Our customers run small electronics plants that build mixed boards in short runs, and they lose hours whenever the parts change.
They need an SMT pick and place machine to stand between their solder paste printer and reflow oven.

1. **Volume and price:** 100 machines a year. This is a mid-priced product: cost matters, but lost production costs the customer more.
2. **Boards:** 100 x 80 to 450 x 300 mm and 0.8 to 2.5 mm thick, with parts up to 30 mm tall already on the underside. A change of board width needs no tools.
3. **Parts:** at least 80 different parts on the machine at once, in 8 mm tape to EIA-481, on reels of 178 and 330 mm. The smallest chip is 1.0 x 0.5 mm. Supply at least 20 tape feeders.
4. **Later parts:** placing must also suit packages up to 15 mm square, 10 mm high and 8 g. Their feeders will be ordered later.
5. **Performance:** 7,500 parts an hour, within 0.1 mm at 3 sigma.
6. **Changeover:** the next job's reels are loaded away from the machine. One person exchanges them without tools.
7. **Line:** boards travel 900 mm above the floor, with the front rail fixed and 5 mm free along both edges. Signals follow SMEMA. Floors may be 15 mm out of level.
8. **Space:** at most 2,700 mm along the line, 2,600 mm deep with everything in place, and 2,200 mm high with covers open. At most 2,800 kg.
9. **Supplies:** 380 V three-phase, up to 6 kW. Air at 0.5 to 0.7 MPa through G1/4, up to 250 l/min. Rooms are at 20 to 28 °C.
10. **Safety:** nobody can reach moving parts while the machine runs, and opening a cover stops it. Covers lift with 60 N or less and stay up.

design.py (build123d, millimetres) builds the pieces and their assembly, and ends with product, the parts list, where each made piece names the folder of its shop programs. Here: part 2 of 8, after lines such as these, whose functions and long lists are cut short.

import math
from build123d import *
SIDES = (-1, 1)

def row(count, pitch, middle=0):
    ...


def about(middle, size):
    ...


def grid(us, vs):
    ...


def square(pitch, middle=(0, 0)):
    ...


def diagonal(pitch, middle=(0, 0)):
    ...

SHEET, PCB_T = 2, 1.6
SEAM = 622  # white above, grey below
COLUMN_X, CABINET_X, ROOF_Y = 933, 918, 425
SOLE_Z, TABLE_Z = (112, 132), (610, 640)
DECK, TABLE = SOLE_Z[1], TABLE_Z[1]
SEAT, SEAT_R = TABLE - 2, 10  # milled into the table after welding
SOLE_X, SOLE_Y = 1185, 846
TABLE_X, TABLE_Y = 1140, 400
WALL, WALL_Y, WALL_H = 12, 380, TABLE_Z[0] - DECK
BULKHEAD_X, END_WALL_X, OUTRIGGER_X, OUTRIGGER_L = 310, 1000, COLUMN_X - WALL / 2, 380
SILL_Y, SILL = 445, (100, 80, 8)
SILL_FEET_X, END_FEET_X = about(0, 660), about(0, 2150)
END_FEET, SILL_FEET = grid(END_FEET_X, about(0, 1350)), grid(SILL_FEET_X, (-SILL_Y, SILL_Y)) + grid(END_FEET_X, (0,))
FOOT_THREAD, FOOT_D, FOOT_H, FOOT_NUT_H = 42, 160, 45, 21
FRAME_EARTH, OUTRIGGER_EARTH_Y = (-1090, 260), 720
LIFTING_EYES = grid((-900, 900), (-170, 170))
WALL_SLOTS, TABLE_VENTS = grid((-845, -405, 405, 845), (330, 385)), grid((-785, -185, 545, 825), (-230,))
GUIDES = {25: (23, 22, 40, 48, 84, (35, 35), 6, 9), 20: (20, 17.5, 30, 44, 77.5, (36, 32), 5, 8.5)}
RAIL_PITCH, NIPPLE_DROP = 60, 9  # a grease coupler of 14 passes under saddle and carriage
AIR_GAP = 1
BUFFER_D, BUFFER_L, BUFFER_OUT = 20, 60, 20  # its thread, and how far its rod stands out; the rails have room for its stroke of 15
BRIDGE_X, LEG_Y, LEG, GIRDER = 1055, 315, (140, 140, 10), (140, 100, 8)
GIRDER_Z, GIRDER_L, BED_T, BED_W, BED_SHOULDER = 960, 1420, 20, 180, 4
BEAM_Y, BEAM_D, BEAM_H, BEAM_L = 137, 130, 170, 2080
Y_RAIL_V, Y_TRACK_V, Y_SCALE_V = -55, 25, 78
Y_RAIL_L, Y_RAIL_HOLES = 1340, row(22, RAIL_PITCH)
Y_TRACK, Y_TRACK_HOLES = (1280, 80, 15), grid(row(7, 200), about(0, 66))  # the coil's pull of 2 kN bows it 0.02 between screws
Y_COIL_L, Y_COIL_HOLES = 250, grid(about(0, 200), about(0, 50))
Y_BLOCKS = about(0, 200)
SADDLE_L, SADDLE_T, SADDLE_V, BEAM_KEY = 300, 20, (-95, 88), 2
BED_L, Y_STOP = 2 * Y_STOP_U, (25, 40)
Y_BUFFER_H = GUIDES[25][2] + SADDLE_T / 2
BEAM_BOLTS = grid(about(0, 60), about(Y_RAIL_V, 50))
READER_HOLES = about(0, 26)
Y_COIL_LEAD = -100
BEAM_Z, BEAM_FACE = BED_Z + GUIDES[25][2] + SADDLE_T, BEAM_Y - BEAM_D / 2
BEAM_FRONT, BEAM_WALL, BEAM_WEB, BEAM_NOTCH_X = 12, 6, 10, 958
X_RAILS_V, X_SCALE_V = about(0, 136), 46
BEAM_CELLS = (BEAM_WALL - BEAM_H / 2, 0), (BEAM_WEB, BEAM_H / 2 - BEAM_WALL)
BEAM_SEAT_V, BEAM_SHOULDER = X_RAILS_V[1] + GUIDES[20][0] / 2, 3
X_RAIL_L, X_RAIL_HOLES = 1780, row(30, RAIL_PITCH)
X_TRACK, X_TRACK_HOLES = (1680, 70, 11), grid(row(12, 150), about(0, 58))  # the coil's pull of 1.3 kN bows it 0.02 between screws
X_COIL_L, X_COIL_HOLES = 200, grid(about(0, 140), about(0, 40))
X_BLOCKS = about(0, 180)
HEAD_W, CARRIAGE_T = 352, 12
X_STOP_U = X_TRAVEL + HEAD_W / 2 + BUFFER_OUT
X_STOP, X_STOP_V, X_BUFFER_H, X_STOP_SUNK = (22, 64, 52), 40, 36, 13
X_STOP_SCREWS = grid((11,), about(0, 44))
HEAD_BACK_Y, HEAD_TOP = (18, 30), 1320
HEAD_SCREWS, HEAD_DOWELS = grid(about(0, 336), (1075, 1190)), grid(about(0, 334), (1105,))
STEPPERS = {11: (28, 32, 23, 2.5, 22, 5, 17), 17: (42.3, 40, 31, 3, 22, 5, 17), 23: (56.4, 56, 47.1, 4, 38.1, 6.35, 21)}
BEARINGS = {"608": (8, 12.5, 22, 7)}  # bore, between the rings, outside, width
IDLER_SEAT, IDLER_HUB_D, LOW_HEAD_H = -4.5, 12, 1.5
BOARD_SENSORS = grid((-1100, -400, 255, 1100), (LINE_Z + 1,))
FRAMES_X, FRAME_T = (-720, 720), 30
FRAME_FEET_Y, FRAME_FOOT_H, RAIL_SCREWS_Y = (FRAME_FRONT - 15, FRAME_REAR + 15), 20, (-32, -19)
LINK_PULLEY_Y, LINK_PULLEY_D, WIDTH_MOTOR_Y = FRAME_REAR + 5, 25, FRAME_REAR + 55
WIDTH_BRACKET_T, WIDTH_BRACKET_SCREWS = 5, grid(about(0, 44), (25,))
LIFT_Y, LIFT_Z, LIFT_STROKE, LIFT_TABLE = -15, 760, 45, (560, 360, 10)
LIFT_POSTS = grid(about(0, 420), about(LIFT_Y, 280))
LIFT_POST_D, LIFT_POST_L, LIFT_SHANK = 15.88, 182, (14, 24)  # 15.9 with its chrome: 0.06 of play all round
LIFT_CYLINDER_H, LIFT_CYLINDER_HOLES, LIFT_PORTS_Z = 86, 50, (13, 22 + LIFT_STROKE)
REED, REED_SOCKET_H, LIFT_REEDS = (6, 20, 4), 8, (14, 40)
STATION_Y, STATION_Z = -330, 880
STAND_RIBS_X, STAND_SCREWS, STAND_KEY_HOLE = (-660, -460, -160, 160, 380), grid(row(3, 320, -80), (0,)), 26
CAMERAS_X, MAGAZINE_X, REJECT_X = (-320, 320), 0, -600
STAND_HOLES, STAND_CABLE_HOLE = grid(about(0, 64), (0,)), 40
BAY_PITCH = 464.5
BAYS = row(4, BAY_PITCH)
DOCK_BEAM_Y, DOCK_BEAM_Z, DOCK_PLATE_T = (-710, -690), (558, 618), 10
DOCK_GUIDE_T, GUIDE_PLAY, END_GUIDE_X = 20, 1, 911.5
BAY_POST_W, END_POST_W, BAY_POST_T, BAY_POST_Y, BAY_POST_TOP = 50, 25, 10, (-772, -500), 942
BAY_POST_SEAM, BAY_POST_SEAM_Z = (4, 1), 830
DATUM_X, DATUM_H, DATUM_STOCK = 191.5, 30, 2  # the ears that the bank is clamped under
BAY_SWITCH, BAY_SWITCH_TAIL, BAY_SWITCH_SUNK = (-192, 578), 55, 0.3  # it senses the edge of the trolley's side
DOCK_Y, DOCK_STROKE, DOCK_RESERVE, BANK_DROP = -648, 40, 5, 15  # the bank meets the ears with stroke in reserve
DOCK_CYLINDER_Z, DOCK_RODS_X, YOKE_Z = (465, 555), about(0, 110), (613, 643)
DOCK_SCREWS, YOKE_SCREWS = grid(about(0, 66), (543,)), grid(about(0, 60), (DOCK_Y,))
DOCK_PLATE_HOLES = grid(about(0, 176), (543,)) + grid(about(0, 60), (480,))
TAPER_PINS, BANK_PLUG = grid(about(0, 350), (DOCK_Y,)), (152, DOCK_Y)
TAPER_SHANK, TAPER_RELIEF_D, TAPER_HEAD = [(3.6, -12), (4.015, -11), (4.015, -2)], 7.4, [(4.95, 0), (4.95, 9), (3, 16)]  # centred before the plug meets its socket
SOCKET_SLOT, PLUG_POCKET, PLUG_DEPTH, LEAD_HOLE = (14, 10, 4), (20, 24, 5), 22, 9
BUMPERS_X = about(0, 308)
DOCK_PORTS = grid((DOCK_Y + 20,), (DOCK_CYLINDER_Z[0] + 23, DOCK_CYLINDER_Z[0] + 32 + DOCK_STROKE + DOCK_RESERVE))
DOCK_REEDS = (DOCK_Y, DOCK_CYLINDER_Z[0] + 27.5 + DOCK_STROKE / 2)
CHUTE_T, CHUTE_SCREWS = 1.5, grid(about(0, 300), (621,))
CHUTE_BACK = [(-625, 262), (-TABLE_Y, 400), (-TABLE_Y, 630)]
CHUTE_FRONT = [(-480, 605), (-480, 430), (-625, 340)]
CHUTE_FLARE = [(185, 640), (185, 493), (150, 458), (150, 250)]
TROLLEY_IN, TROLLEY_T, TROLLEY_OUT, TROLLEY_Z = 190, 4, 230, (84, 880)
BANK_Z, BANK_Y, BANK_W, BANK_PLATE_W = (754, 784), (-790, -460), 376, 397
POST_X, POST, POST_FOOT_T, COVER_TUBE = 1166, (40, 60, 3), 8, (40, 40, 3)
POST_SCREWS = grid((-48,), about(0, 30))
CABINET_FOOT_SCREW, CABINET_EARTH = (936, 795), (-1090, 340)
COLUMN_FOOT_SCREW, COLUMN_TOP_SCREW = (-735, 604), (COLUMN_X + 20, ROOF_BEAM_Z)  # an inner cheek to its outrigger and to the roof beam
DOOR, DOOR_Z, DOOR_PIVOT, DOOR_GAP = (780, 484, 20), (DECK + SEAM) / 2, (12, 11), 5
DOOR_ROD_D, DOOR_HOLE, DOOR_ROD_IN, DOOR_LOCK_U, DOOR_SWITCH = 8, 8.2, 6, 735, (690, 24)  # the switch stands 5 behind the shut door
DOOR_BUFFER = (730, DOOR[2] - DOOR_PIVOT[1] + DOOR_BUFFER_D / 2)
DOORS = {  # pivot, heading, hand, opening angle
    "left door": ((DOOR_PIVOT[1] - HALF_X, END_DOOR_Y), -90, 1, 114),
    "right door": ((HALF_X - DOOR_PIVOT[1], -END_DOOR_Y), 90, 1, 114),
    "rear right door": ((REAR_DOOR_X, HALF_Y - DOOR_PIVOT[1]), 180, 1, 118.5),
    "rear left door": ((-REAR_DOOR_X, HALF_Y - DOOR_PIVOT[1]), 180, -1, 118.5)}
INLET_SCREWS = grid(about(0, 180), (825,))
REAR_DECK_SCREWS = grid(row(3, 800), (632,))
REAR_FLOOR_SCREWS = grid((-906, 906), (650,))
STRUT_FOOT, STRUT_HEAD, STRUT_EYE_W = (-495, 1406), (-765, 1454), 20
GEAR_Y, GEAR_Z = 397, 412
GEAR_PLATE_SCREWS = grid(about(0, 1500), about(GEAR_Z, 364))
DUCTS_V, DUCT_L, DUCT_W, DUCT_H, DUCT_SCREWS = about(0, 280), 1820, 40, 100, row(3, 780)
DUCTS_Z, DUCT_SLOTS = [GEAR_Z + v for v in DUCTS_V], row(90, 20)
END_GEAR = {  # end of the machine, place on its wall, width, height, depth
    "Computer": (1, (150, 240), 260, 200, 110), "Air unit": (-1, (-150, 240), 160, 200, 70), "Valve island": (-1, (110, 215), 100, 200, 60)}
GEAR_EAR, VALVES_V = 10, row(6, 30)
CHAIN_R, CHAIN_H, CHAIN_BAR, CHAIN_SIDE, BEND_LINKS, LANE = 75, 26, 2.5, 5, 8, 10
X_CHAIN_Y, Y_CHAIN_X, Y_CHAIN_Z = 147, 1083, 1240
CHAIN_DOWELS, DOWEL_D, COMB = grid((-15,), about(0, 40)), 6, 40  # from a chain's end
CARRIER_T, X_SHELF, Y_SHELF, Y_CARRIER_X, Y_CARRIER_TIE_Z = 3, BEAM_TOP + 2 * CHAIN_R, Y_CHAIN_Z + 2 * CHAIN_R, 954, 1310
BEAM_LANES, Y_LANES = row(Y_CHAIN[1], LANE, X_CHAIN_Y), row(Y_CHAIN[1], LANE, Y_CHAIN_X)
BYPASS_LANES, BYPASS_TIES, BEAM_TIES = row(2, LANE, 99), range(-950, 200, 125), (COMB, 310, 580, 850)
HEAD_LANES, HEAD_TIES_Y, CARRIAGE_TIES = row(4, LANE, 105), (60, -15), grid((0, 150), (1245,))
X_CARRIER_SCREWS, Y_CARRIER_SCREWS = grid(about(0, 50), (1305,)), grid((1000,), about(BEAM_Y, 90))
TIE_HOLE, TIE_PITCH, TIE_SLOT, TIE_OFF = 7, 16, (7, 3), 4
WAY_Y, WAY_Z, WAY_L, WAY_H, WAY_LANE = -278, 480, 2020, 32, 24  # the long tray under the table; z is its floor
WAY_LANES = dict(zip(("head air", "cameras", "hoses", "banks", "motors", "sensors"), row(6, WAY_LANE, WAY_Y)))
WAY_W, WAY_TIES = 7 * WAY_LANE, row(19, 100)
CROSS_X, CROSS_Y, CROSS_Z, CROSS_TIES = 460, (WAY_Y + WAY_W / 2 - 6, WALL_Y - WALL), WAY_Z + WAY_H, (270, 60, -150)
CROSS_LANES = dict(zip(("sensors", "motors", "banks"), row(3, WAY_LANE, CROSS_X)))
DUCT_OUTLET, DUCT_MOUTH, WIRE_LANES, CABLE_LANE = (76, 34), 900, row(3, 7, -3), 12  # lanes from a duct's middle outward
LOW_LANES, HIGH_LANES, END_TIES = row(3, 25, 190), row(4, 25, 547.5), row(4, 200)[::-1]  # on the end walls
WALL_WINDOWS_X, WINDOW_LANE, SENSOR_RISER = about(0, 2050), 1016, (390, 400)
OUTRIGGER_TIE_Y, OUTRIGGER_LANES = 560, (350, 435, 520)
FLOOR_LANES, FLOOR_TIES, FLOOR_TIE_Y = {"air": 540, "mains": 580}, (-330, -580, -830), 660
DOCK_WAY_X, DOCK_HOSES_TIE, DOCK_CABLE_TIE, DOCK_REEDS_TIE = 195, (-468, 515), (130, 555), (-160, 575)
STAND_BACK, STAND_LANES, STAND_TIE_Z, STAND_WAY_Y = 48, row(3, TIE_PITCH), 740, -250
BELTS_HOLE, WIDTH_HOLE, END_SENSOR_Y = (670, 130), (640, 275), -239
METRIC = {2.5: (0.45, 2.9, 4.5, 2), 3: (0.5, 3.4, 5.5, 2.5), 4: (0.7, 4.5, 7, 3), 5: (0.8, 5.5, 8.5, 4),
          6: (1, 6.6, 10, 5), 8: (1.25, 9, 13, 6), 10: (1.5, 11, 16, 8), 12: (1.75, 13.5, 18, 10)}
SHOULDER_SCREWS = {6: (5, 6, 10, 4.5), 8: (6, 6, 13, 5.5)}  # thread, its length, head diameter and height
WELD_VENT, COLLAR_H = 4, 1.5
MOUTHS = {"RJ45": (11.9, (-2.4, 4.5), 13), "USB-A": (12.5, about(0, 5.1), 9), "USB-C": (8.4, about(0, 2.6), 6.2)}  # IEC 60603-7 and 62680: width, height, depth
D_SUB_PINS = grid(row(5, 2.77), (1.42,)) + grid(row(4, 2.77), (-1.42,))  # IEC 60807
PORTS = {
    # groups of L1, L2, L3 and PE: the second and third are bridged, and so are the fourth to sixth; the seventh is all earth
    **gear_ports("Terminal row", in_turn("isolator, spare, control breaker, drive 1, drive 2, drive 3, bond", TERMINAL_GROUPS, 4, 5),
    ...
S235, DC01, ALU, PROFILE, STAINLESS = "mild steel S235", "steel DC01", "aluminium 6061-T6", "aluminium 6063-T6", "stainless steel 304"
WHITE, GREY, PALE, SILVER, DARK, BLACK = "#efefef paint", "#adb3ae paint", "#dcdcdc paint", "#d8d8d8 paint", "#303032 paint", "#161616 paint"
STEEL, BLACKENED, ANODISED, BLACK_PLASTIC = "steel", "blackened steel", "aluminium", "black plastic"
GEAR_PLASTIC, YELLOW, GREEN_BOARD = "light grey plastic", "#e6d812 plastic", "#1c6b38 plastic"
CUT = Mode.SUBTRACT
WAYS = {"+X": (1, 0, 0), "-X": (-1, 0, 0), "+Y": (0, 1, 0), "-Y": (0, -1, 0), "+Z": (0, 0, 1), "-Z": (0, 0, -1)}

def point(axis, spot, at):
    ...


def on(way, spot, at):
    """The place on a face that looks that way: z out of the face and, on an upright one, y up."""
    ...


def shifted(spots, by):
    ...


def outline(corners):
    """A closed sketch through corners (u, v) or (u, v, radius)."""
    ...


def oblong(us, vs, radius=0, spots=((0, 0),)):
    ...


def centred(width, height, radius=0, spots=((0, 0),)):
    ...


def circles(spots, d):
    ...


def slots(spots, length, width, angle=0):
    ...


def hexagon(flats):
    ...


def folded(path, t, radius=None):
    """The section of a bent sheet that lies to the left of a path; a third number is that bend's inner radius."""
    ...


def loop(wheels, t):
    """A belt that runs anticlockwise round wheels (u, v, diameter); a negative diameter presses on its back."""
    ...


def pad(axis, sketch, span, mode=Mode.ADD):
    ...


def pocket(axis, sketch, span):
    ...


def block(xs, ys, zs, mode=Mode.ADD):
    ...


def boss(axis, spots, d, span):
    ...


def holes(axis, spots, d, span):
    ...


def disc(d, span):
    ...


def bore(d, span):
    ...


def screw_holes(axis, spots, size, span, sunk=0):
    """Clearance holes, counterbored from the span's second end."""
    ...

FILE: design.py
def countersunk(way, spots, size, at, depth):
    with Locations([on(way, spot, at) for spot in spots]):
        with Locations((0, 0, -depth)):
            Cylinder(METRIC[size][1] / 2, depth, align=(Align.CENTER, Align.CENTER, Align.MIN), mode=CUT)
        Cone(size / 2, 1.12 * size, 0.62 * size, align=(Align.CENTER, Align.CENTER, Align.MAX), mode=CUT)


def collars(way, spots, size, at):
    """Tapped holes, drawn out toward that way from a sheet's face."""
    sign = sum(WAYS[way])
    boss(way[1], spots, size + SHEET, (at, at + sign * COLLAR_H))
    holes(way[1], spots, size, (at - sign * SHEET, at + sign * COLLAR_H))


def turned(profile, mode=Mode.ADD):
    """A profile of (radius, z), turned about Z."""
    revolve(Plane.XZ * outline(profile), Axis.Z, mode=mode)


def box_tube(axis, section, span):
    width, height, wall = section
    pad(axis, centred(width, height, 2 * wall), span)
    pocket(axis, centred(width - 2 * wall, height - 2 * wall, wall), span)


def pan(axis, us, vs, span, t):
    """A sheet with four flanges and open corners; the span runs from its outer face to its rim."""
    face, rim = span
    u, v = [name for name in "XYZ" if name != axis]
    for across, along, (a, b), (c, d) in ((u, v, us, vs), (v, u, vs, us)):
        path = [(a, rim), (a, face), (b, face), (b, rim)][::1 if rim > face else -1]
        if axis < across:
            path = [spot[::-1] for spot in reversed(path)]
        pad(along, folded(path, t), (c + 2 * t, d - 2 * t))


def tie_holes(axis, spots, across, span, d=TIE_HOLE, pitch=TIE_PITCH):
    """Two holes for each cable tie; across is 0 where they lie apart in u, 1 in v."""
    holes(axis, [(u + off * (1 - across), v + off * across) for u, v in spots for off in about(0, pitch)], d, span)


def beside(lanes, pitch=LANE):
    """The places on both sides of each lane."""
    return sorted({edge for lane in lanes for edge in about(lane, pitch)})


def tie_slots(axis, spots, span, angle=0):
    pocket(axis, slots(spots, *TIE_SLOT, angle), span)


def port_place(at, way):
    return Plane(at, WAYS["+Y" if "X" in way else "+X"], WAYS[way]).location


def port_openings(piece):
    """The wire entries, sockets and hose bores of a bought unit."""
    for kind, at, way, *terminals in PORTS[piece].values():
        place = port_place(at, way)
        if terminals:
            extrude(place * circles(grid(row(*terminals), (0,)), min(0.75 * terminals[1], 8)), -8, mode=CUT)
        elif kind in MOUTHS:
            width, height, depth = MOUTHS[kind]
            extrude(place * oblong(about(0, width), height), -depth, mode=CUT)
        elif kind == "D-sub 9":
            extrude(place * (centred(19, 11, 3) - centred(16.3, 7.9, 2.5) + circles(D_SUB_PINS, 1.1) + circles(grid(about(0, 25), (0,)), 2.8)), -6, mode=CUT)
        elif kind == "fitting":
            extrude(place * circles([(0, 0)], 5), -10, mode=CUT)


def mirrored(piece):
    with BuildPart() as part:
        add(piece)
        mirror(about=Plane.YZ, mode=Mode.REPLACE)
    return part.part


# ---------------------------------------------------------------- Parts list
PIECES = {}


def made(name, material, finish, **more):
    PIECES[name] = {"folder": name.lower().replace(" ", "_"), "material": material, "finish": finish, **more}
    return lambda make: make


def bought(name, sold_as, finish, grams=None, **more):
    PIECES[name] = {"bought": sold_as, "finish": finish, **({"grams": grams} if grams else {}), **more}
    return lambda make: make


def tapped(d, span, spots=((0, 0),), axis="Z", pitch=None, male=False):
    return [{"male": male, "d": d, "pitch": pitch or METRIC[d][0], "from": point(axis, spot, span[0]), "to": point(axis, spot, span[1])} for spot in spots]


def stud(d, span, pitch=None):
    return tapped(d, span, pitch=pitch, male=True)


# ---------------------------------------------------------------- Standard parts
def make_cap_screw(d, length):
    with BuildPart() as part:
        head = METRIC[d][2] / 2
        turned([(0, -length), (d / 2, -length), (d / 2, 0), (head, 0), (head, d), (0, d)])
        pocket("Z", hexagon(METRIC[d][3]), (0.45 * d, d))
    return part.part


def make_button_screw(d, length):
    with BuildPart() as part:
        turned([(0, -length), (d / 2, -length), (d / 2, 0), (0.95 * d, 0), (0.87 * d, 0.22 * d), (0.39 * d, 0.55 * d), (0, 0.55 * d)])
        pocket("Z", hexagon(0.6 * d), (0.2 * d, d))
    return part.part


def make_flat_screw(d, length):
    with BuildPart() as part:
        turned([(0, -length), (d / 2, -length), (d / 2, -0.62 * d), (1.12 * d, 0), (0, 0)])
        pocket("Z", hexagon(0.6 * d), (-0.4 * d, 0))
    return part.part


def set_screw(d, length):
    with BuildPart() as part:
        disc(d, (-length, 0))
        pocket("Z", hexagon(d / 2), (-d / 2, 0))
    return part.part


def shoulder_screw(d, length, low_head=0):
    thread, thread_l, head, head_h = SHOULDER_SCREWS[d]
    top = length + (low_head or head_h)
    with BuildPart() as part:
        disc(thread, (-thread_l, 0))
        disc(d - 0.03, (0, length))
        disc(head, (length, top))
        pocket("Z", hexagon(d / 2), (top + 2 - head_h, top))
    return part.part


@bought("Axle screw", "shoulder screw 6 x 8, M5", BLACKENED, 5, threads=stud(5, (0, -6)))
def make_axle_screw():
    return shoulder_screw(6, 8)


@bought("Low axle screw", "shoulder screw 6 x 8, M5, head 1.5 high", BLACKENED, 3, threads=stud(5, (0, -6)))
def make_low_axle_screw():
    return shoulder_screw(6, 8, LOW_HEAD_H)


@bought("Hood pivot", "shoulder screw 8 x 8, M6", BLACKENED, 10, threads=stud(6, (0, -6)))
def make_hood_pivot():
    return shoulder_screw(8, 8)


@bought("Strut pin", "shoulder screw 8 x 20, M6", BLACKENED, 15, threads=stud(6, (0, -6)))
def make_strut_pin():
    return shoulder_screw(8, STRUT_EYE_W)


def ring(inside, outside, length):
    with BuildPart() as part:
        disc(outside, (0, length))
        bore(inside, (0, length))
    return part.part


def bearing_ring(number, outer):
    inside, between, outside, width = BEARINGS[number]
    return ring(between + 0.1, outside, width) if outer else ring(inside, between, width)


def stepper_case(size):
    side, length, pitch, screw, pilot, shaft, _ = STEPPERS[size]
    with BuildPart() as part:
        pad("Z", centred(side, side), (-length, 0))
        chamfer(part.edges().filter_by(Axis.Z), side / 20)
        disc(pilot, (0, 2))
        bore(shaft + 0.1, (-20, 2))
        bore(side / 2 + 1.1, (-20.1, -9.9))
        holes("Z", square(pitch), screw, (-6, 0))
    return part.part


def stepper_shaft(size):
    side, *_, shaft, length = STEPPERS[size]
    with BuildPart() as part:
        disc(side / 2 + 1, (-20, -10))
        disc(shaft, (-10, length))
    return part.part


def stepper_threads(size):
    return tapped(STEPPERS[size][3], (0, -6), square(STEPPERS[size][2]))


def timing_pulley(d, shaft):
    with BuildPart() as part:
        disc(d, (0, 10))
        disc(d + 3, (0, 1.5))
        disc(d + 3, (8.5, 10))
        bore(shaft, (0, 10))
    return part.part


def belt(first_d, second_d, centres, t, span, *idlers):
    with BuildPart() as part:
        pad("Z", loop([(0, 0, first_d), (centres, 0, second_d), *idlers], t), span)
    return part.part


def bare_board(size, spots=()):
    with BuildPart() as part:
        pad("Z", centred(*size, 3), (0, PCB_T))
        if spots:
            holes("Z", spots, 3.2, (0, PCB_T))
    return part.part


# ---------------------------------------------------------------- Base
def door_place(name):
    pivot, heading, hand, _ = DOORS[name]
    return Pos(*pivot, DOOR_Z) * Rot(0, 0, heading) * Rot(0, 0 if hand > 0 else 180, 0)


def behind_door(name, spot=DOOR_SWITCH):
    return tuple((door_place(name) * Pos(*spot)).position)[:2]


@made("Sole plate", S235, "#9aa19c paint")
def make_sole_plate():
    span, bay_y = (0, DECK - SOLE_Z[0]), -SILL_Y - SILL[0] / 2
    with BuildPart() as part:
        pad("Z", centred(2 * SOLE_X, 2 * SOLE_Y, 5), span)
        pocket("Z", oblong((-CABINET_X, CABINET_X), (-2 * SOLE_Y, bay_y), 10), span)
        pocket("Z", centred(540, 660, 40, grid(row(3, 2 * BULKHEAD_X), (0,))), span)
        pocket("Z", oblong((-890, 890), (515, 786), 40), span)
        holes("Z", END_FEET + SILL_FEET, FOOT_THREAD, span)
        for sx, sy in grid(SIDES, SIDES):
            holes("Z", [(sx * (POST_X + u), sy * ROOF_Y + v) for u, v in POST_SCREWS], 8, span)
            holes("Z", [(sx * CABINET_FOOT_SCREW[0], sy * CABINET_FOOT_SCREW[1])], 5, span)
        holes("Z", INLET_SCREWS + REAR_FLOOR_SCREWS, 5, span)
        holes("Z", [door[0] for door in DOORS.values()], DOOR_HOLE, (span[1] - DOOR_ROD_IN, span[1]))
        holes("Z", [behind_door(name) for name in DOORS], 6, span)
        holes("Z", [behind_door(name, DOOR_BUFFER) for name in DOORS], 8, span)
    return part.part


def long_wall():
    span = (-WALL, 0)
    with BuildPart() as part:
        block((-TABLE_X, TABLE_X), span, (0, WALL_H))
        for low, high in ((150, 250), (490, 598)):
            pocket("Y", oblong(about(0, 40), (low - DECK, high - DECK), 10, grid(WALL_WINDOWS_X, (0,))), span)
        holes("Y", [(FRAME_EARTH[0], DOOR_Z - DECK)], 6, span)
    return part.part


@made("Long wall", S235, "#232325 paint")
def make_long_wall():
    span = (-WALL, 0)
    with BuildPart() as part:
        add(long_wall())
        pocket("Y", centred(*DUCT_OUTLET, 10, shifted(grid((CROSS_X,), DUCTS_Z), (0, -DECK))), span)
        holes("Y", shifted(GEAR_PLATE_SCREWS + [FRAME_EARTH], (0, -DECK)), 6, span)
        tie_holes("Y", shifted([SENSOR_RISER], (0, -DECK)), 0, span)
    return part.part


@made("Front wall", S235, "#232325 paint")
def make_front_wall():
    with BuildPart() as part:
        add(long_wall())
        pocket("Y", slots(shifted(WALL_SLOTS, (0, -DECK)), 20, WALL, 90), (-WALL, 0))  # as wide as the plate is thick
        pocket("Y", slots([(-bay - DOCK_WAY_X, (DOCK_HOSES_TIE[1] + DOCK_CABLE_TIE[1]) / 2 - DECK) for bay in BAYS], 80, 22, 90), (-WALL, 0))
        pocket("Y", slots([(DOCK_WAY_X - bay, DOCK_REEDS_TIE[1] - DECK) for bay in BAYS], 40, 22, 90), (-WALL, 0))  # for the reed switches' leads
    return part.part


def way_opening():
    return oblong((-WALL_Y, WAY_Y + WAY_W / 2 + 1), (WAY_Z - SHEET - DECK, WAY_Z + 70 - DECK), 3)


@made("Bulkhead", S235, DARK)
def make_bulkhead():
    span = about(0, WALL)
    with BuildPart() as part:
        block(span, (WALL - WALL_Y, WALL_Y - WALL), (0, WALL_H))
        pocket("X", centred(220, 220, 60, grid(about(0, 320), (180,))), span)
        pocket("X", way_opening(), span)
        pocket("X", centred(70, 50, 12, [(WALL - WALL_Y, WALL_H)]), span)  # for the bay switches' wires
    return part.part


def gear_screws(spot, height):
    return grid((spot[0],), about(spot[1], height + 2 * GEAR_EAR))


@made("End wall", S235, DARK)
def make_end_wall():
    span = (-WALL, 0)
    with BuildPart() as part:
        block(span, (WALL - WALL_Y, WALL_Y - WALL), (0, WALL_H))
        pocket("X", way_opening(), span)
        holes("X", {hole for side, (u, v), _, height, _ in END_GEAR.values() for hole in gear_screws((side * u, v), height)}, 5, span)
        ties = grid(END_TIES, LOW_LANES + HIGH_LANES[-1:]) + grid(END_TIES[:-1], HIGH_LANES[:-1])
        tie_holes("X", shifted(ties, (0, -DECK)), 1, span, pitch=12.5)
    return part.part


def cable_tray(length, lanes, ties):
    """A channel along X with its floor's face on z = 0."""
    half = (lanes + 1) * WAY_LANE / 2
    with BuildPart() as part:
        pad("X", folded([(-half, WAY_H - SHEET), (-half, -SHEET), (half, -SHEET), (half, WAY_H - SHEET)], SHEET), length)
        tie_slots("Z", grid(ties, beside(row(lanes, WAY_LANE), WAY_LANE / 2)), (-SHEET, 0))
    return part.part


@made("Long cable tray", DC01, DARK)
def make_long_cable_tray():
    return cable_tray(about(0, WAY_L), len(WAY_LANES), WAY_TIES)


@made("Cross cable tray", DC01, DARK)
def make_cross_cable_tray():
    return cable_tray(CROSS_Y, len(CROSS_LANES), CROSS_TIES)


@made("Outrigger", S235, DARK)
def make_outrigger():
    """It carries the sole out to a corner foot, and is the inner wall of that cabinet."""
    span, top, edge = about(0, WALL), SEAM - DECK, TABLE_Y - WALL_Y + 2
    with BuildPart() as part:
        pad("X", outline([(0, 12), (12, 0), (OUTRIGGER_L, 0), (OUTRIGGER_L, top), (edge, top), (edge, WALL_H), (0, WALL_H)]), span)
        pocket("X", centred(DUCT_H, 60, 10, shifted(grid((GEAR_Y + DUCT_H / 2,), DUCTS_Z), (-WALL_Y, -DECK))), span)
        pocket("X", slots([(sum(FLOOR_LANES.values()) / 2 - WALL_Y, LOW_LANES[0] - DECK)], 90, 36), span)
        holes("X", [(OUTRIGGER_EARTH_Y - WALL_Y, DOOR_Z - DECK)], 6, span)
        screw_holes("X", [(-COLUMN_FOOT_SCREW[0] - WALL_Y, COLUMN_FOOT_SCREW[1] - DECK)], 6, span)
        tie_holes("X", shifted(grid((OUTRIGGER_TIE_Y,), OUTRIGGER_LANES), (-WALL_Y, -DECK)), 1, span)
    return part.part


@made("Sill", S235, "#b0b0b0 paint")
def make_sill():
    with BuildPart() as part:
        box_tube("X", SILL, (-900, 900))
        holes("Z", grid(SILL_FEET_X, (0,)), 50, (-SILL[1] / 2, 0))
    return part.part


TABLE_SEATS = [  # places and size; the grooves for the conveyor frames locate them
    (grid(FRAMES_X, (sum(FRAME_FEET_Y) / 2,)), (FRAME_T + 0.05, 550)), ([(FRAMES_X[1], WIDTH_MOTOR_Y + 32)], (80, 80)),
    ([((STAND_RIBS_X[0] + STAND_RIBS_X[-1]) / 2, STATION_Y)], (1070, 104)), ([(0, LIFT_Y)], (74, 74)), (LIFT_POSTS, (32, 32))]


@made("Table plate", S235, PALE)
def make_table_plate():
    span = (TABLE_Z[0] - TABLE, 0)
    with BuildPart() as part:
        pad("Z", centred(2 * TABLE_X, 2 * TABLE_Y, 10), span)
        for spots, size in TABLE_SEATS:
            pocket("Z", centred(*size, SEAT_R, spots), (SEAT - TABLE, 0))
        holes("Z", grid((*CAMERAS_X, MAGAZINE_X), (STAND_WAY_Y,)) + [BELTS_HOLE, WIDTH_HOLE] + grid((-BRIDGE_X, BRIDGE_X), (-LEG_Y, LEG_Y)), 46, span)
        holes("Z", grid(CAMERAS_X, (STATION_Y,)), STAND_CABLE_HOLE, span)
        holes("Z", [(x, END_SENSOR_Y + 7) for x, _ in BOARD_SENSORS[::3]], 22, span)
        holes("Z", LIFT_POSTS, LIFT_SHANK[0], span)
        holes("Z", LIFTING_EYES, 24, span)  # M24 for eye bolts
        holes("Z", TABLE_VENTS, 50, span)
        holes("Z", grid(FRAMES_X, FRAME_FEET_Y), 8, span)
        holes("Z", diagonal(LIFT_CYLINDER_HOLES, (0, LIFT_Y)) + shifted(WIDTH_BRACKET_SCREWS, (FRAMES_X[1], WIDTH_MOTOR_Y)), 6, span)
        holes("Z", shifted(STAND_SCREWS, (0, STATION_Y)), 10, span)
        for x in BAYS:
            holes("Y", shifted(CHUTE_SCREWS, (x, -TABLE)), 5, (-TABLE_Y, 14 - TABLE_Y))
        holes("Y", shifted(REAR_DECK_SCREWS, (0, -TABLE)), 5, (TABLE_Y - 14, TABLE_Y))
    return part.part


@made("Bridge leg", S235, DARK)
def make_bridge_leg():
    with BuildPart() as part:
        box_tube("Z", LEG, (0, GIRDER_Z - TABLE))
    return part.part


@made("Bridge girder", S235, DARK)
def make_bridge_girder():
    with BuildPart() as part:
        box_tube("X", GIRDER, about(0, GIRDER_L))
    return part.part


@made("Rail bed", S235, STEEL)
def make_rail_bed():
    """The guide rail is set against its shoulder."""
    with BuildPart() as part:
        pad("Z", centred(BED_L, BED_W), (-BED_T, 0))
        block(about(0, BED_L), (-BED_W / 2, Y_RAIL_V - GUIDES[25][0] / 2), (0, BED_SHOULDER))
        holes("Z", grid(Y_RAIL_HOLES, (Y_RAIL_V,)), 6, (-16, 0))
        holes("Z", shifted(Y_TRACK_HOLES, (0, Y_TRACK_V)), 5, (-14, 0))
    return part.part


@made("Y stop", S235, DARK)
def make_y_stop():
    t, width = Y_STOP
    with BuildPart() as part:
        block((0, t), about(0, width), (-BED_T, Y_BUFFER_H + 20))
        holes("X", [(0, Y_BUFFER_H)], BUFFER_D, (0, t))  # M20 x 1.5
    return part.part


@bought("Earth stud", "weld stud M5 x 12 with toothed nut, for earthing", "stainless steel", 4, material=STAINLESS)
def make_earth_stud():
    with BuildPart() as part:
        disc(10, (0, 2))
        disc(5, (2, 12))
        pad("Z", hexagon(8), (4, 8.5))
    return part.part


@bought("Earth bolt", "earthing bolt M6 with stud M5 and toothed nut", "brass", 8, material="brass", threads=stud(6, (0, -10)))
def make_earth_bolt():
    with BuildPart() as part:
        add(make_earth_stud())
        disc(6, (-10, 0))
    return part.part


@bought("Earthing screw", "earthing screw M5 x 10, button head with teeth that cut through paint", "zinc steel", 3, material="steel", threads=stud(5, (0, -10)))
def make_earthing_screw():
    """It bonds a painted cover to the earthed frame, whose threads are bare."""
    with BuildPart() as part:
        add(make_button_screw(5, 10))
        disc(11.5, (0, 0.8))
    return part.part


@bought("Hatch screw", "self-tapping screw ST4.8 x 9.5 for sheet steel, pan head with teeth that cut through paint", "zinc steel", 2, material="steel", threads=stud(4.8, (0, -9.5), -1.6))
def make_hatch_screw():
    return make_button_screw(4.8, 9.5)


@bought("Post earthing screw", "earthing screw M8 x 25, socket head with a toothed flange that cuts through paint", "zinc steel", 16, material="steel", threads=stud(8, (0, -25)))
def make_post_earthing_screw():
    with BuildPart() as part:
        add(make_cap_screw(8, 25))
        disc(17, (0, 1.5))
    return part.part


@bought("Roof earthing screw", "earthing screw M3 x 8, countersunk head with teeth that cut through paint", WHITE, 0.5, material="steel", threads=stud(3, (-2, -8)))
def make_roof_earthing_screw():
    return make_flat_screw(3, 8)


FOOT = "levelling foot 160, M42 x 105, with lock nut"


@bought("Foot pad", FOOT, "#262626 paint", 4200)
def make_foot_pad():
    with BuildPart() as part:
        turned([(0, 0), (FOOT_D / 2, 0, 4), (FOOT_D / 2, 33, 6), (58, FOOT_H), (10, FOOT_H), (13, FOOT_H - 10), (0, FOOT_H - 10)])
    return part.part


@bought("Foot stud", FOOT, "zinc steel", 1100, threads=stud(FOOT_THREAD, (25, 105), 4.5))
def make_foot_stud():
    with BuildPart() as part:
        turned([(0, -10), (13, -10), (10, 0), (0, 0)])
        pad("Z", hexagon(34), (0, 25))
        disc(FOOT_THREAD, (25, 105))
        pad("Z", Rot(0, 0, 30) * hexagon(65), (SOLE_Z[0] - FOOT_H - FOOT_NUT_H, SOLE_Z[0] - FOOT_H))  # its lock nut
    return part.part


@bought("Sill foot", "rigid " + FOOT, "#262626 paint", 5300, threads=stud(FOOT_THREAD, (FOOT_H + 25, FOOT_H + 105), 4.5))
def make_sill_foot():
    with BuildPart() as part:
        add(make_foot_pad())
        add(Pos(0, 0, FOOT_H) * make_foot_stud())
    return part.part


# ---------------------------------------------------------------- Docks
@made("Dock wall", S235, DARK)
def make_dock_wall():
    front = DOCK_BEAM_Y[1]
    with BuildPart() as part:
        pad("X", outline([(-WALL_Y, 330), (-WALL_Y, TABLE_Z[0]), (-TABLE_Y, TABLE_Z[0]), (-TABLE_Y, SEAM), (front, SEAM), (front, 540)]), about(0, DOCK_PLATE_T))
    return part.part


@made("Dock beam", S235, "#5f6f7c paint")
def make_dock_beam():
    with BuildPart() as part:
        block((-914, 914), DOCK_BEAM_Y, DOCK_BEAM_Z)
        holes("Z", [(bay + x, sum(DOCK_BEAM_Y) / 2) for bay in BAYS for x in BUMPERS_X], 8, (DOCK_BEAM_Z[0], DOCK_BEAM_Z[0] + 18))
        holes("Y", [(bay + BAY_SWITCH[0], BAY_SWITCH[1]) for bay in BAYS], 18, DOCK_BEAM_Y)  # M18 x 1
    return part.part


@made("Dock plate", S235, "#505358 paint")
def make_dock_plate():
    span = (DOCK_BEAM_Y[1], DOCK_BEAM_Y[1] + DOCK_PLATE_T)
    with BuildPart() as part:
        pad("Y", oblong(about(0, 208), (464, 608), 10), span)
        screw_holes("Y", DOCK_SCREWS, 8, span)
        holes("Y", DOCK_PLATE_HOLES, 16, span)
    return part.part


def guide_arm(width):
    half = width / 2
    with BuildPart() as part:
        pad("Z", outline([(-half, -TABLE_Y), (-half, -810), (8 - half, -845), (half - 8, -845), (half, -810), (half, -TABLE_Y)]), (0, DOCK_GUIDE_T))
    return part.part


@made("Dock guide", S235, DARK)
def make_dock_guide():
    return guide_arm(BAY_PITCH - 2 * (TROLLEY_IN + TROLLEY_T + GUIDE_PLAY))


@made("End guide", S235, DARK)
def make_end_guide():
    return guide_arm(2 * (END_GUIDE_X - BAYS[-1] - TROLLEY_IN - TROLLEY_T - GUIDE_PLAY))


def datum_post(width, off, ears, stock):
    """A U that stands that far off a bay's middle. The dock cylinder clamps the feeder plate up under four such ears, 260 apart, with 580 N to spare."""
    (front, rear), foot, datum = BAY_POST_Y, SEAM + DOCK_GUIDE_T, BANK_Z[1]
    with BuildPart() as part:
        pad("X", folded([(front, BAY_POST_TOP), (front, foot), (rear, foot), (rear, datum + DATUM_H)], BAY_POST_T, 15), about(0, width))
        for side, y in grid(ears, (front, rear - BAY_POST_T)):
            block((0, side * (off - DATUM_X)), (y, y + BAY_POST_T), (datum - stock, datum + DATUM_H))
    return part.part


def bay_post_blank(stock=DATUM_STOCK):
    return datum_post(BAY_POST_W, BAY_PITCH / 2, SIDES, stock)


@made("Bay post", S235, "#858585 paint")
def make_bay_post():
    (width, depth), front = BAY_POST_SEAM, BAY_POST_Y[0]
    with BuildPart() as part:
        add(bay_post_blank(0))
        block(about(0, width), (front, front + depth), (BAY_POST_SEAM_Z, BAY_POST_TOP), CUT)
    return part.part


@made("Left end post", S235, "#858585 paint")
def make_left_end_post(stock=0):
    return datum_post(END_POST_W, END_GUIDE_X - BAYS[-1], (1,), stock)


@made("Right end post", S235, "#858585 paint")
def make_right_end_post(stock=0):
    return mirrored(make_left_end_post(stock))


BAY_SWITCH_FACE = DOCK_BEAM_Y[0] - DOCK_BEAM_Y[1] + BAY_SWITCH_SUNK

@bought("Bay switch", "inductive safety switch M18, range 8, two channels for wiring in series, 24 V", YELLOW, 60, threads=stud(18, (0, BAY_SWITCH_FACE), 1))
def make_bay_switch():
    collar = (BAY_SWITCH_TAIL - 10, BAY_SWITCH_TAIL)
    with BuildPart() as part:
        disc(18, (BAY_SWITCH_FACE, collar[0]))
        pad("Z", hexagon(24), (0, 4))
        disc(12, collar)  # M12 connector with 8 pins, IEC 61076-2-101
        bore(8.3, collar)
        pad("Z", circles([(0, 0), *(tuple(place.position)[:2] for place in PolarLocations(2.75, 7))], 0.8), (collar[0], collar[1] - 2))
    return part.part


@bought("Dock bumper", "urethane block buffer 92 x 23 x 20, M8 stud", "#8c8a1e plastic", 70, threads=stud(8, (0, 12)))
def make_dock_bumper():
    with BuildPart() as part:
        pad("Z", oblong(about(0, 92), (-13, 10), 2), (-20, 0))
        disc(8, (0, 12))
    return part.part


def reed_switches(way, spot, face, stroke):
    """One at each end of a cylinder's stroke, and between them their M8 socket, IEC 61076-2-104."""
    (width, length, height), out = REED, sum(WAYS[way])
    span, mouth = (face, face + out * height), face + out * REED_SOCKET_H
    pad(way[1], centred(width, length, 1, grid(spot[:1], about(spot[1], stroke))), span)
    pad(way[1], centred(width / 2, stroke, 0, [spot]), span)
    boss(way[1], [spot], 14, (face, mouth))
    holes(way[1], [spot], 8, (mouth - out * 7, mouth))


DOCK_CYLINDER = "guided air cylinder 50 x 45 with check valve and reed switches"


@bought("Dock cylinder", DOCK_CYLINDER, ANODISED, 2200, threads=tapped(8, (DOCK_Y - 32, DOCK_Y - 16), DOCK_SCREWS, "Y"))
def make_dock_cylinder():
    low, high = DOCK_CYLINDER_Z
    with BuildPart() as part:
        pad("Z", centred(148, 64, 4, [(0, DOCK_Y)]), DOCK_CYLINDER_Z)
        holes("Z", grid(DOCK_RODS_X, (DOCK_Y,)), 20.1, DOCK_CYLINDER_Z)
        holes("Z", [(0, DOCK_Y)], 20.1, (low + 20, high))
        holes("Z", [(0, DOCK_Y)], 50, (low + 20, low + 35 + DOCK_STROKE + DOCK_RESERVE))
        holes("X", DOCK_PORTS, 5, (0, 74))
        holes("Y", DOCK_SCREWS, 8, (DOCK_Y - 32, DOCK_Y - 16))
        reed_switches("-X", DOCK_REEDS, -74, DOCK_STROKE)
    return part.part


@bought("Dock ram", DOCK_CYLINDER, STEEL, 1500, threads=tapped(8, (YOKE_Z[0], YOKE_Z[0] - 16), YOKE_SCREWS))
def make_dock_ram():
    plate, piston = (YOKE_Z[0] - 16, YOKE_Z[0]), DOCK_CYLINDER_Z[0] + 20 + DOCK_STROKE
    with BuildPart() as part:
        pad("Z", centred(146, 60, 4, [(0, DOCK_Y)]), plate)
        boss("Z", grid(DOCK_RODS_X, (DOCK_Y,)), 20, (piston - 20, plate[0]))
        boss("Z", [(0, DOCK_Y)], 20, (piston, plate[0]))
        boss("Z", [(0, DOCK_Y)], 49.9, (piston, piston + 15))
        holes("Z", YOKE_SCREWS, 8, plate)
    return part.part


@made("Lift yoke", ALU, "#3c3c3e anodised")
def make_lift_yoke():
    top = BANK_Z[0]
    half = [(BANK_W / 2 - 20, YOKE_Z[0]), (BANK_W / 2, YOKE_Z[0] + 20), (BANK_W / 2, top), (140, top), (140, top - 30), (170, top - 30, 9), (170, YOKE_Z[1], 9)]
    with BuildPart() as part:
        pad("Y", outline(half + [(-x, *rest) for x, *rest in reversed(half)]), about(DOCK_Y, 20))
        screw_holes("Z", YOKE_SCREWS, 8, YOKE_Z, 9)
        holes("Z", TAPER_PINS, 8, (top - 16, top))
        pocket("Z", centred(*SOCKET_SLOT, [BANK_PLUG]), (top - 30, top))
    return part.part


@made("Taper pin", "steel C45", BLACKENED)
def make_taper_pin():
    """Hardened and ground: the shank is 8 s6, with a relief under the shoulder."""
    relief = [(TAPER_RELIEF_D / 2, z) for z in (TAPER_SHANK[-1][1], 0)]
    with BuildPart() as part:
        turned([(0, TAPER_SHANK[0][1]), *TAPER_SHANK, *relief, *TAPER_HEAD, (0, TAPER_HEAD[-1][1])])
    return part.part


def plug_nose(play=0):
    """It goes in one way round only."""
    return outline([(side * (half + play), way * (4 + play), 2) for side, half, way in ((1, 6, -1), (1, 4.5, 1), (-1, 4.5, 1), (-1, 6, -1))])


def barbs(half, z):
    """The section of two barbs that catch above that height."""
    return outline([(half + 0.7, z), (half, z + 2.5), (-half, z + 2.5), (-half - 0.7, z)])


@bought("Dock socket", "snap-in blind-mate socket, keyed, 4 poles, 24 V 4 A", BLACK_PLASTIC, 12, material="PA6")
def make_dock_socket():
    length, width, radius = SOCKET_SLOT
    with BuildPart() as part:
        pad("Z", centred(length + 3, width + 4, radius), (-34, -30))
        pad("Z", centred(length - 0.2, width - 0.2, radius), (-30, 3))
        pad("X", barbs(width / 2 - 0.1, 0.05), about(0, 5))
        pad("Z", plug_nose(), (3, 12))
        chamfer(part.edges().group_by(Axis.Z)[-1], 1)
    return part.part


def chute_wall(path):
    with BuildPart() as part:
        pad("X", folded(path, CHUTE_T), (-200, 200))
        pad("Y", outline(CHUTE_FLARE[:1] + [(*CHUTE_FLARE[1], CHUTE_T), (*CHUTE_FLARE[2], 2 * CHUTE_T), CHUTE_FLARE[3], (0, 250), (0, 640)]), (-700, -300), Mode.INTERSECT)
        mirror(about=Plane.YZ)
    return part.part


@made("Chute back", DC01, "#242424 paint")
def make_chute_back():
    with BuildPart() as part:
        add(chute_wall(CHUTE_BACK))
        screw_holes("Y", CHUTE_SCREWS, 5, about(-TABLE_Y, 10))
    return part.part


@made("Chute front", DC01, "#383838 paint")
def make_chute_front():
    with BuildPart() as part:
        add(chute_wall(CHUTE_FRONT))
        tie_slots("Y", [(x, edge) for x, z in (DOCK_CABLE_TIE, DOCK_REEDS_TIE) for edge in beside([z])], about(CHUTE_FRONT[0][0], 10))
    return part.part


@made("Chute right side", DC01, "#383838 paint")
def make_chute_right_side():
    with BuildPart() as part:
        pad("Y", folded(CHUTE_FLARE, CHUTE_T), (-700, -300))
        pad("X", outline(CHUTE_BACK + CHUTE_FRONT), (0, 200), Mode.INTERSECT)
        tie_slots("X", grid(DOCK_HOSES_TIE[:1], beside(DOCK_HOSES_TIE[1:])), (0, 200))
    return part.part


@made("Chute left side", DC01, "#383838 paint")
def make_chute_left_side():
    return mirrored(make_chute_right_side())


# ---------------------------------------------------------------- Gantry
def rail_section(size, play=0):
    width, height = GUIDES[size][:2]
    half, top = width / 2 + play, height + play
    side = [(half, 0), (half, height - 13), (half - 3, height - 10), (half - 3, height - 7), (half, height - 4), (half, top)]
    return outline(side + [(-u, v) for u, v in reversed(side)])


def own_screws(spots, d, length, seat):
    screw = make_cap_screw(d, length)
    add([Pos(*spot, seat) * screw for spot in spots])


def guide_rail(size, length, places):
    height, screw, sunk = GUIDES[size][1], *GUIDES[size][6:]
    with BuildPart() as part:
        pad("X", rail_section(size), about(0, length))
        screw_holes("Z", grid(places, (0,)), screw, (0, height), sunk)
        own_screws(grid(places, (0,)), screw, size, height - sunk)
    return part.part


def block_holes(size, spots=((0, 0),)):
    along, across = GUIDES[size][5]
    return [hole for u, v in spots for hole in grid(about(u, along), about(v, across))]


def grease_nipple():
    """DIN 71412 A, M6."""
    with BuildPart() as part:
        pad("Z", hexagon(7), (0, 3))
        turned([(0, 3), (2.2, 3), (2.2, 5), (3.25, 7), (2, 10), (0, 10)])
        bore(1.5, (0, 10))
    return part.part


def guide_block(size, way):
    """Its grease nipple points that way, from the end or the side of a ball return."""
    _, _, top, width, length, _, screw, _ = GUIDES[size]
    along, face = {"+X": (0, length / 2), "+Y": (length / 2 - 6.5, width / 2 - 1)}[way]
    with BuildPart() as part:
        block(about(0, length - 26), about(0, width), (5, top))
        block(about(0, length), about(0, width - 2), (5, top - 1))  # ball returns and wipers
        pocket("X", rail_section(size, 0.04), about(0, length))
        holes("Z", block_holes(size), screw, (top - 9, top))
        add(on(way, (along, top - NIPPLE_DROP), face) * grease_nipple())
    return part.part


def magnet_track(size, spots, screw):
    length, width, height = size
    with BuildPart() as part:
        pad("Z", centred(length, width), (0, height - screw))
        pad("Z", centred(26, width - 24, 0, grid(row(int(length / 32), 32), (0,))), (height - screw, height))
        screw_holes("Z", spots, screw, (0, height))
        own_screws(spots, screw, 4 * screw, height - screw)
    return part.part


def motor_coil(length, track, top, spots):
    with BuildPart() as part:
        pad("Z", centred(length, track[1], 3), (track[2] + AIR_GAP, top))
        holes("Z", spots, 5, (top - 10, top))
    return part.part


def scale_tape(length):
    with BuildPart() as part:
        pad("Z", centred(length, 10), (0, 1))
    return part.part


def read_head(top):
    with BuildPart() as part:
        pad("Z", centred(40, 16, 2), (2, top))
        holes("Z", grid(READER_HOLES, (0,)), 4, (top - 10, top))
    return part.part


Y_GUIDE, X_GUIDE = "linear ball guide 25 x 1340, two blocks, with rail bolts", "linear ball guide 20 x 1780, two blocks with side nipples, with rail bolts"
Y_MOTOR, X_MOTOR = "iron-core linear servo motor 400 N, 380 V 750 W, with track bolts", "iron-core linear servo motor 250 N, 380 V 600 W, with track bolts"


@bought("Y rail", Y_GUIDE, STEEL, 4400, threads=tapped(6, (0, -12), grid(Y_RAIL_HOLES, (0,)), male=True))
def make_y_rail():
    return guide_rail(25, Y_RAIL_L, Y_RAIL_HOLES)


@bought("Y block", Y_GUIDE, STEEL, 510, threads=tapped(6, (40, 31), block_holes(25)))
def make_y_block():
    return guide_block(25, "+X")


@bought("Y magnet track", Y_MOTOR, "nickel", 7360, threads=tapped(5, (0, -10), Y_TRACK_HOLES, male=True))
def make_y_magnet_track():
    return magnet_track(Y_TRACK, Y_TRACK_HOLES, 5)


@bought("Y motor coil", Y_MOTOR, BLACK_PLASTIC, 3000, threads=tapped(5, (40, 30), Y_COIL_HOLES))
def make_y_motor_coil():
    return motor_coil(Y_COIL_L, Y_TRACK, GUIDES[25][2], Y_COIL_HOLES)


@bought("Y scale", "self-adhesive encoder scale 10 x 1100 with reference and limit marks", "brass", 60)
def make_y_scale():
    return scale_tape(1100)


@bought("Y read head", "encoder read head 1 um with limit sensor, on riser, 5 V", BLACK_PLASTIC, 50, threads=tapped(4, (40, 30), grid(READER_HOLES, (0,))))
def make_y_read_head():
    return read_head(GUIDES[25][2])


@bought("X rail", X_GUIDE, STEEL, 3975, threads=tapped(5, (0, -11), grid(X_RAIL_HOLES, (0,)), male=True))
def make_x_rail():
    return guide_rail(20, X_RAIL_L, X_RAIL_HOLES)


@bought("X block", X_GUIDE, STEEL, 300, threads=tapped(5, (30, 21), block_holes(20)))
def make_x_block():
    return guide_block(20, "+Y")


@bought("X magnet track", X_MOTOR, "nickel", 5550, threads=tapped(4, (0, -9), X_TRACK_HOLES, male=True))
def make_x_magnet_track():
    return magnet_track(X_TRACK, X_TRACK_HOLES, 4)


@bought("X motor coil", X_MOTOR, BLACK_PLASTIC, 1700, threads=tapped(5, (30, 20), X_COIL_HOLES))
def make_x_motor_coil():
    return motor_coil(X_COIL_L, X_TRACK, GUIDES[20][2], X_COIL_HOLES)


@bought("X scale", "self-adhesive encoder scale 10 x 1560 with reference and limit marks", "brass", 85)
def make_x_scale():
    return scale_tape(1560)


@bought("X read head", "encoder read head 1 um with limit sensor, 5 V", BLACK_PLASTIC, 35, threads=tapped(4, (30, 20), grid(READER_HOLES, (0,))))
def make_x_read_head():
    return read_head(GUIDES[20][2])


@bought("End buffer", "hydraulic shock absorber M20 x 1.5 with lock nut, stroke 15, 59 J", BLACKENED, 150, threads=stud(BUFFER_D, (0, -BUFFER_L), 1.5))
def make_end_buffer():
    """At full speed the head brings 34 J to one, the gantry 88 J to two."""
    with BuildPart() as part:
        turned([(0, -BUFFER_L), (BUFFER_D / 2, -BUFFER_L), (BUFFER_D / 2, 5), (3, 5), (3, BUFFER_OUT, 1), (0, BUFFER_OUT)])
        pad("Z", hexagon(27), (0, 5))
    return part.part


@made("Saddle", ALU, ANODISED)
def make_saddle():
    """The beam's end lies in its groove, which sets it square."""
    span, sunk = (0, SADDLE_T + BEAM_KEY), 7 + BEAM_KEY
    with BuildPart() as part:
        pad("Z", oblong(about(0, SADDLE_L), SADDLE_V, 8), span)
        block(about(0, BEAM_D + 0.1), SADDLE_V, (SADDLE_T, span[1]), CUT)
        screw_holes("Z", block_holes(25, grid(Y_BLOCKS, (Y_RAIL_V,))), 6, span, sunk)
        screw_holes("Z", shifted(Y_COIL_HOLES, (0, Y_TRACK_V)), 5, span, sunk)
        screw_holes("Z", grid(READER_HOLES, (Y_SCALE_V,)), 4, span, sunk)
        holes("Z", BEAM_BOLTS, 8, span)
        holes("Z", [(Y_COIL_LEAD, Y_TRACK_V), (0, Y_SCALE_V)], 12, span)  # for the leads
    return part.part


@made("Beam", PROFILE, "#2a2a2c anodised")
def make_beam():
    """A two-cell extrusion with its rail face on z = 0; the ends are cut back to the middle web, which sits on the saddles."""
    length, top, face = about(0, BEAM_L), BEAM_H / 2, (-BEAM_FRONT, 0)
    with BuildPart() as part:
        pad("X", oblong((-top, top), (-BEAM_D, BEAM_SHOULDER), 2), length)
        block(length, (-BEAM_SEAT_V, BEAM_SEAT_V + 0.5), (0, BEAM_SHOULDER), CUT)  # the lower rail is set against its shoulder
        for cell in BEAM_CELLS:
            pocket("X", oblong(cell, (BEAM_WALL - BEAM_D, -BEAM_FRONT), 5), length)
        for side in SIDES:
            block((side * BEAM_NOTCH_X, side * BEAM_L / 2), (-top, 0), (-BEAM_D, BEAM_SHOULDER), CUT)
            bolts = [(side * (BRIDGE_X + v), u - BEAM_D / 2) for u, v in BEAM_BOLTS]
            screw_holes("Y", bolts, 8, (0, BEAM_WEB))
            holes("Y", bolts, 16, (BEAM_WEB, top))
            holes("Z", [(side * (X_STOP_U + u), X_STOP_V + v) for u, v in X_STOP_SCREWS], 6, face)
        holes("Z", grid(X_RAIL_HOLES, X_RAILS_V), 5, face)
        holes("Z", X_TRACK_HOLES, 4, face)
        holes("Y", [(x, BEAM_FACE - y) for x, y in Y_CARRIER_SCREWS], 5, (top - BEAM_WALL, top))
        holes("Y", [(x, BEAM_FACE - X_CHAIN_Y - y) for x, y in CHAIN_DOWELS], DOWEL_D + 0.1, (top - BEAM_WALL, top))
        ties = grid(BYPASS_TIES, beside(BYPASS_LANES)) + grid(BEAM_TIES, beside(BEAM_LANES[:-2]))
        holes("Y", [(x, BEAM_FACE - y) for x, y in ties], 4.5, (top - BEAM_WALL, top))
        holes("Z", grid((*BYPASS_TIES, *BEAM_TIES[1:]), (top / 2 + 5,)), 40, (-BEAM_D, BEAM_WALL - BEAM_D))  # to thread the ties
    return part.part


@made("X stop", ALU, ANODISED)
def make_x_stop():
    length, width, height = X_STOP
    with BuildPart() as part:
        block((0, length), about(0, width), (0, height))
        screw_holes("Z", X_STOP_SCREWS, 6, (0, height), X_STOP_SUNK)
        holes("X", [(0, X_BUFFER_H)], BUFFER_D, (0, length))  # M20 x 1.5
    return part.part


@made("Carriage", ALU, ANODISED)
def make_carriage():
    span = (0, CARRIAGE_T)
    with BuildPart() as part:
        half = [(HEAD_W / 2, -95, 6), (HEAD_W / 2, 115, 6), (100, 115, 10), (45, 180, 6)]
        pad("Z", outline(half + [(-u, v, r) for u, v, r in reversed(half)]), span)
        screw_holes("Z", block_holes(20, grid(X_BLOCKS, X_RAILS_V)) + X_COIL_HOLES, 5, span, 6)
        screw_holes("Z", grid(READER_HOLES, (X_SCALE_V,)), 4, span, 6)
        holes("Z", shifted(HEAD_SCREWS, (0, -BEAM_Z)), 6, span)
        holes("Z", shifted(HEAD_DOWELS, (0, -BEAM_Z)), 4, span)
        holes("Z", shifted(X_CARRIER_SCREWS, (0, -BEAM_Z)), 5, span)
        tie_holes("Z", shifted(CARRIAGE_TIES, (0, -BEAM_Z)), 0, span, 4.5, LANE)
    return part.part


@bought("Head dowel", "ISO2338 4x20", STEEL)
def make_head_dowel():
    with BuildPart() as part:
        disc(4, (0, 20))
        chamfer(part.edges().filter_by(GeomType.CIRCLE), 0.4)
    return part.part


@made("X chain carrier", "aluminium 5052-H32", DARK)
def make_x_chain_carrier():
    """Its shelf takes the chain's moving end; its arm leads the cables forward over the head."""
    face, span, arm = HEAD_BACK_Y[1] + CARRIAGE_T, (X_SHELF - CARRIER_T, X_SHELF), about(sum(HEAD_LANES) / 4, 60)
    with BuildPart() as part:
        pad("X", folded([(face + 20, X_SHELF), (face, X_SHELF), (face, 1292)], CARRIER_T, 4), about(0, 80))
        pad("Z", outline([(-40, face + 20), (arm[0], face + 20, 8), (arm[0], HEAD_TIES_Y[1] - 10, 5), (arm[1], HEAD_TIES_Y[1] - 10, 5), (arm[1], 110, 10),
                          (COMB + 12, 160, 10), (COMB + 12, 190, 5), (-40, 190, 5)]), span)
        screw_holes("Y", X_CARRIER_SCREWS, 5, (face, face + CARRIER_T))
        holes("Z", shifted(CHAIN_DOWELS, (0, X_CHAIN_Y)), DOWEL_D + 0.1, span)
        tie_slots("Z", grid((COMB,), beside(BEAM_LANES[2:-2])), span)
        tie_slots("Z", grid(beside(HEAD_LANES), HEAD_TIES_Y), span, 90)
    return part.part
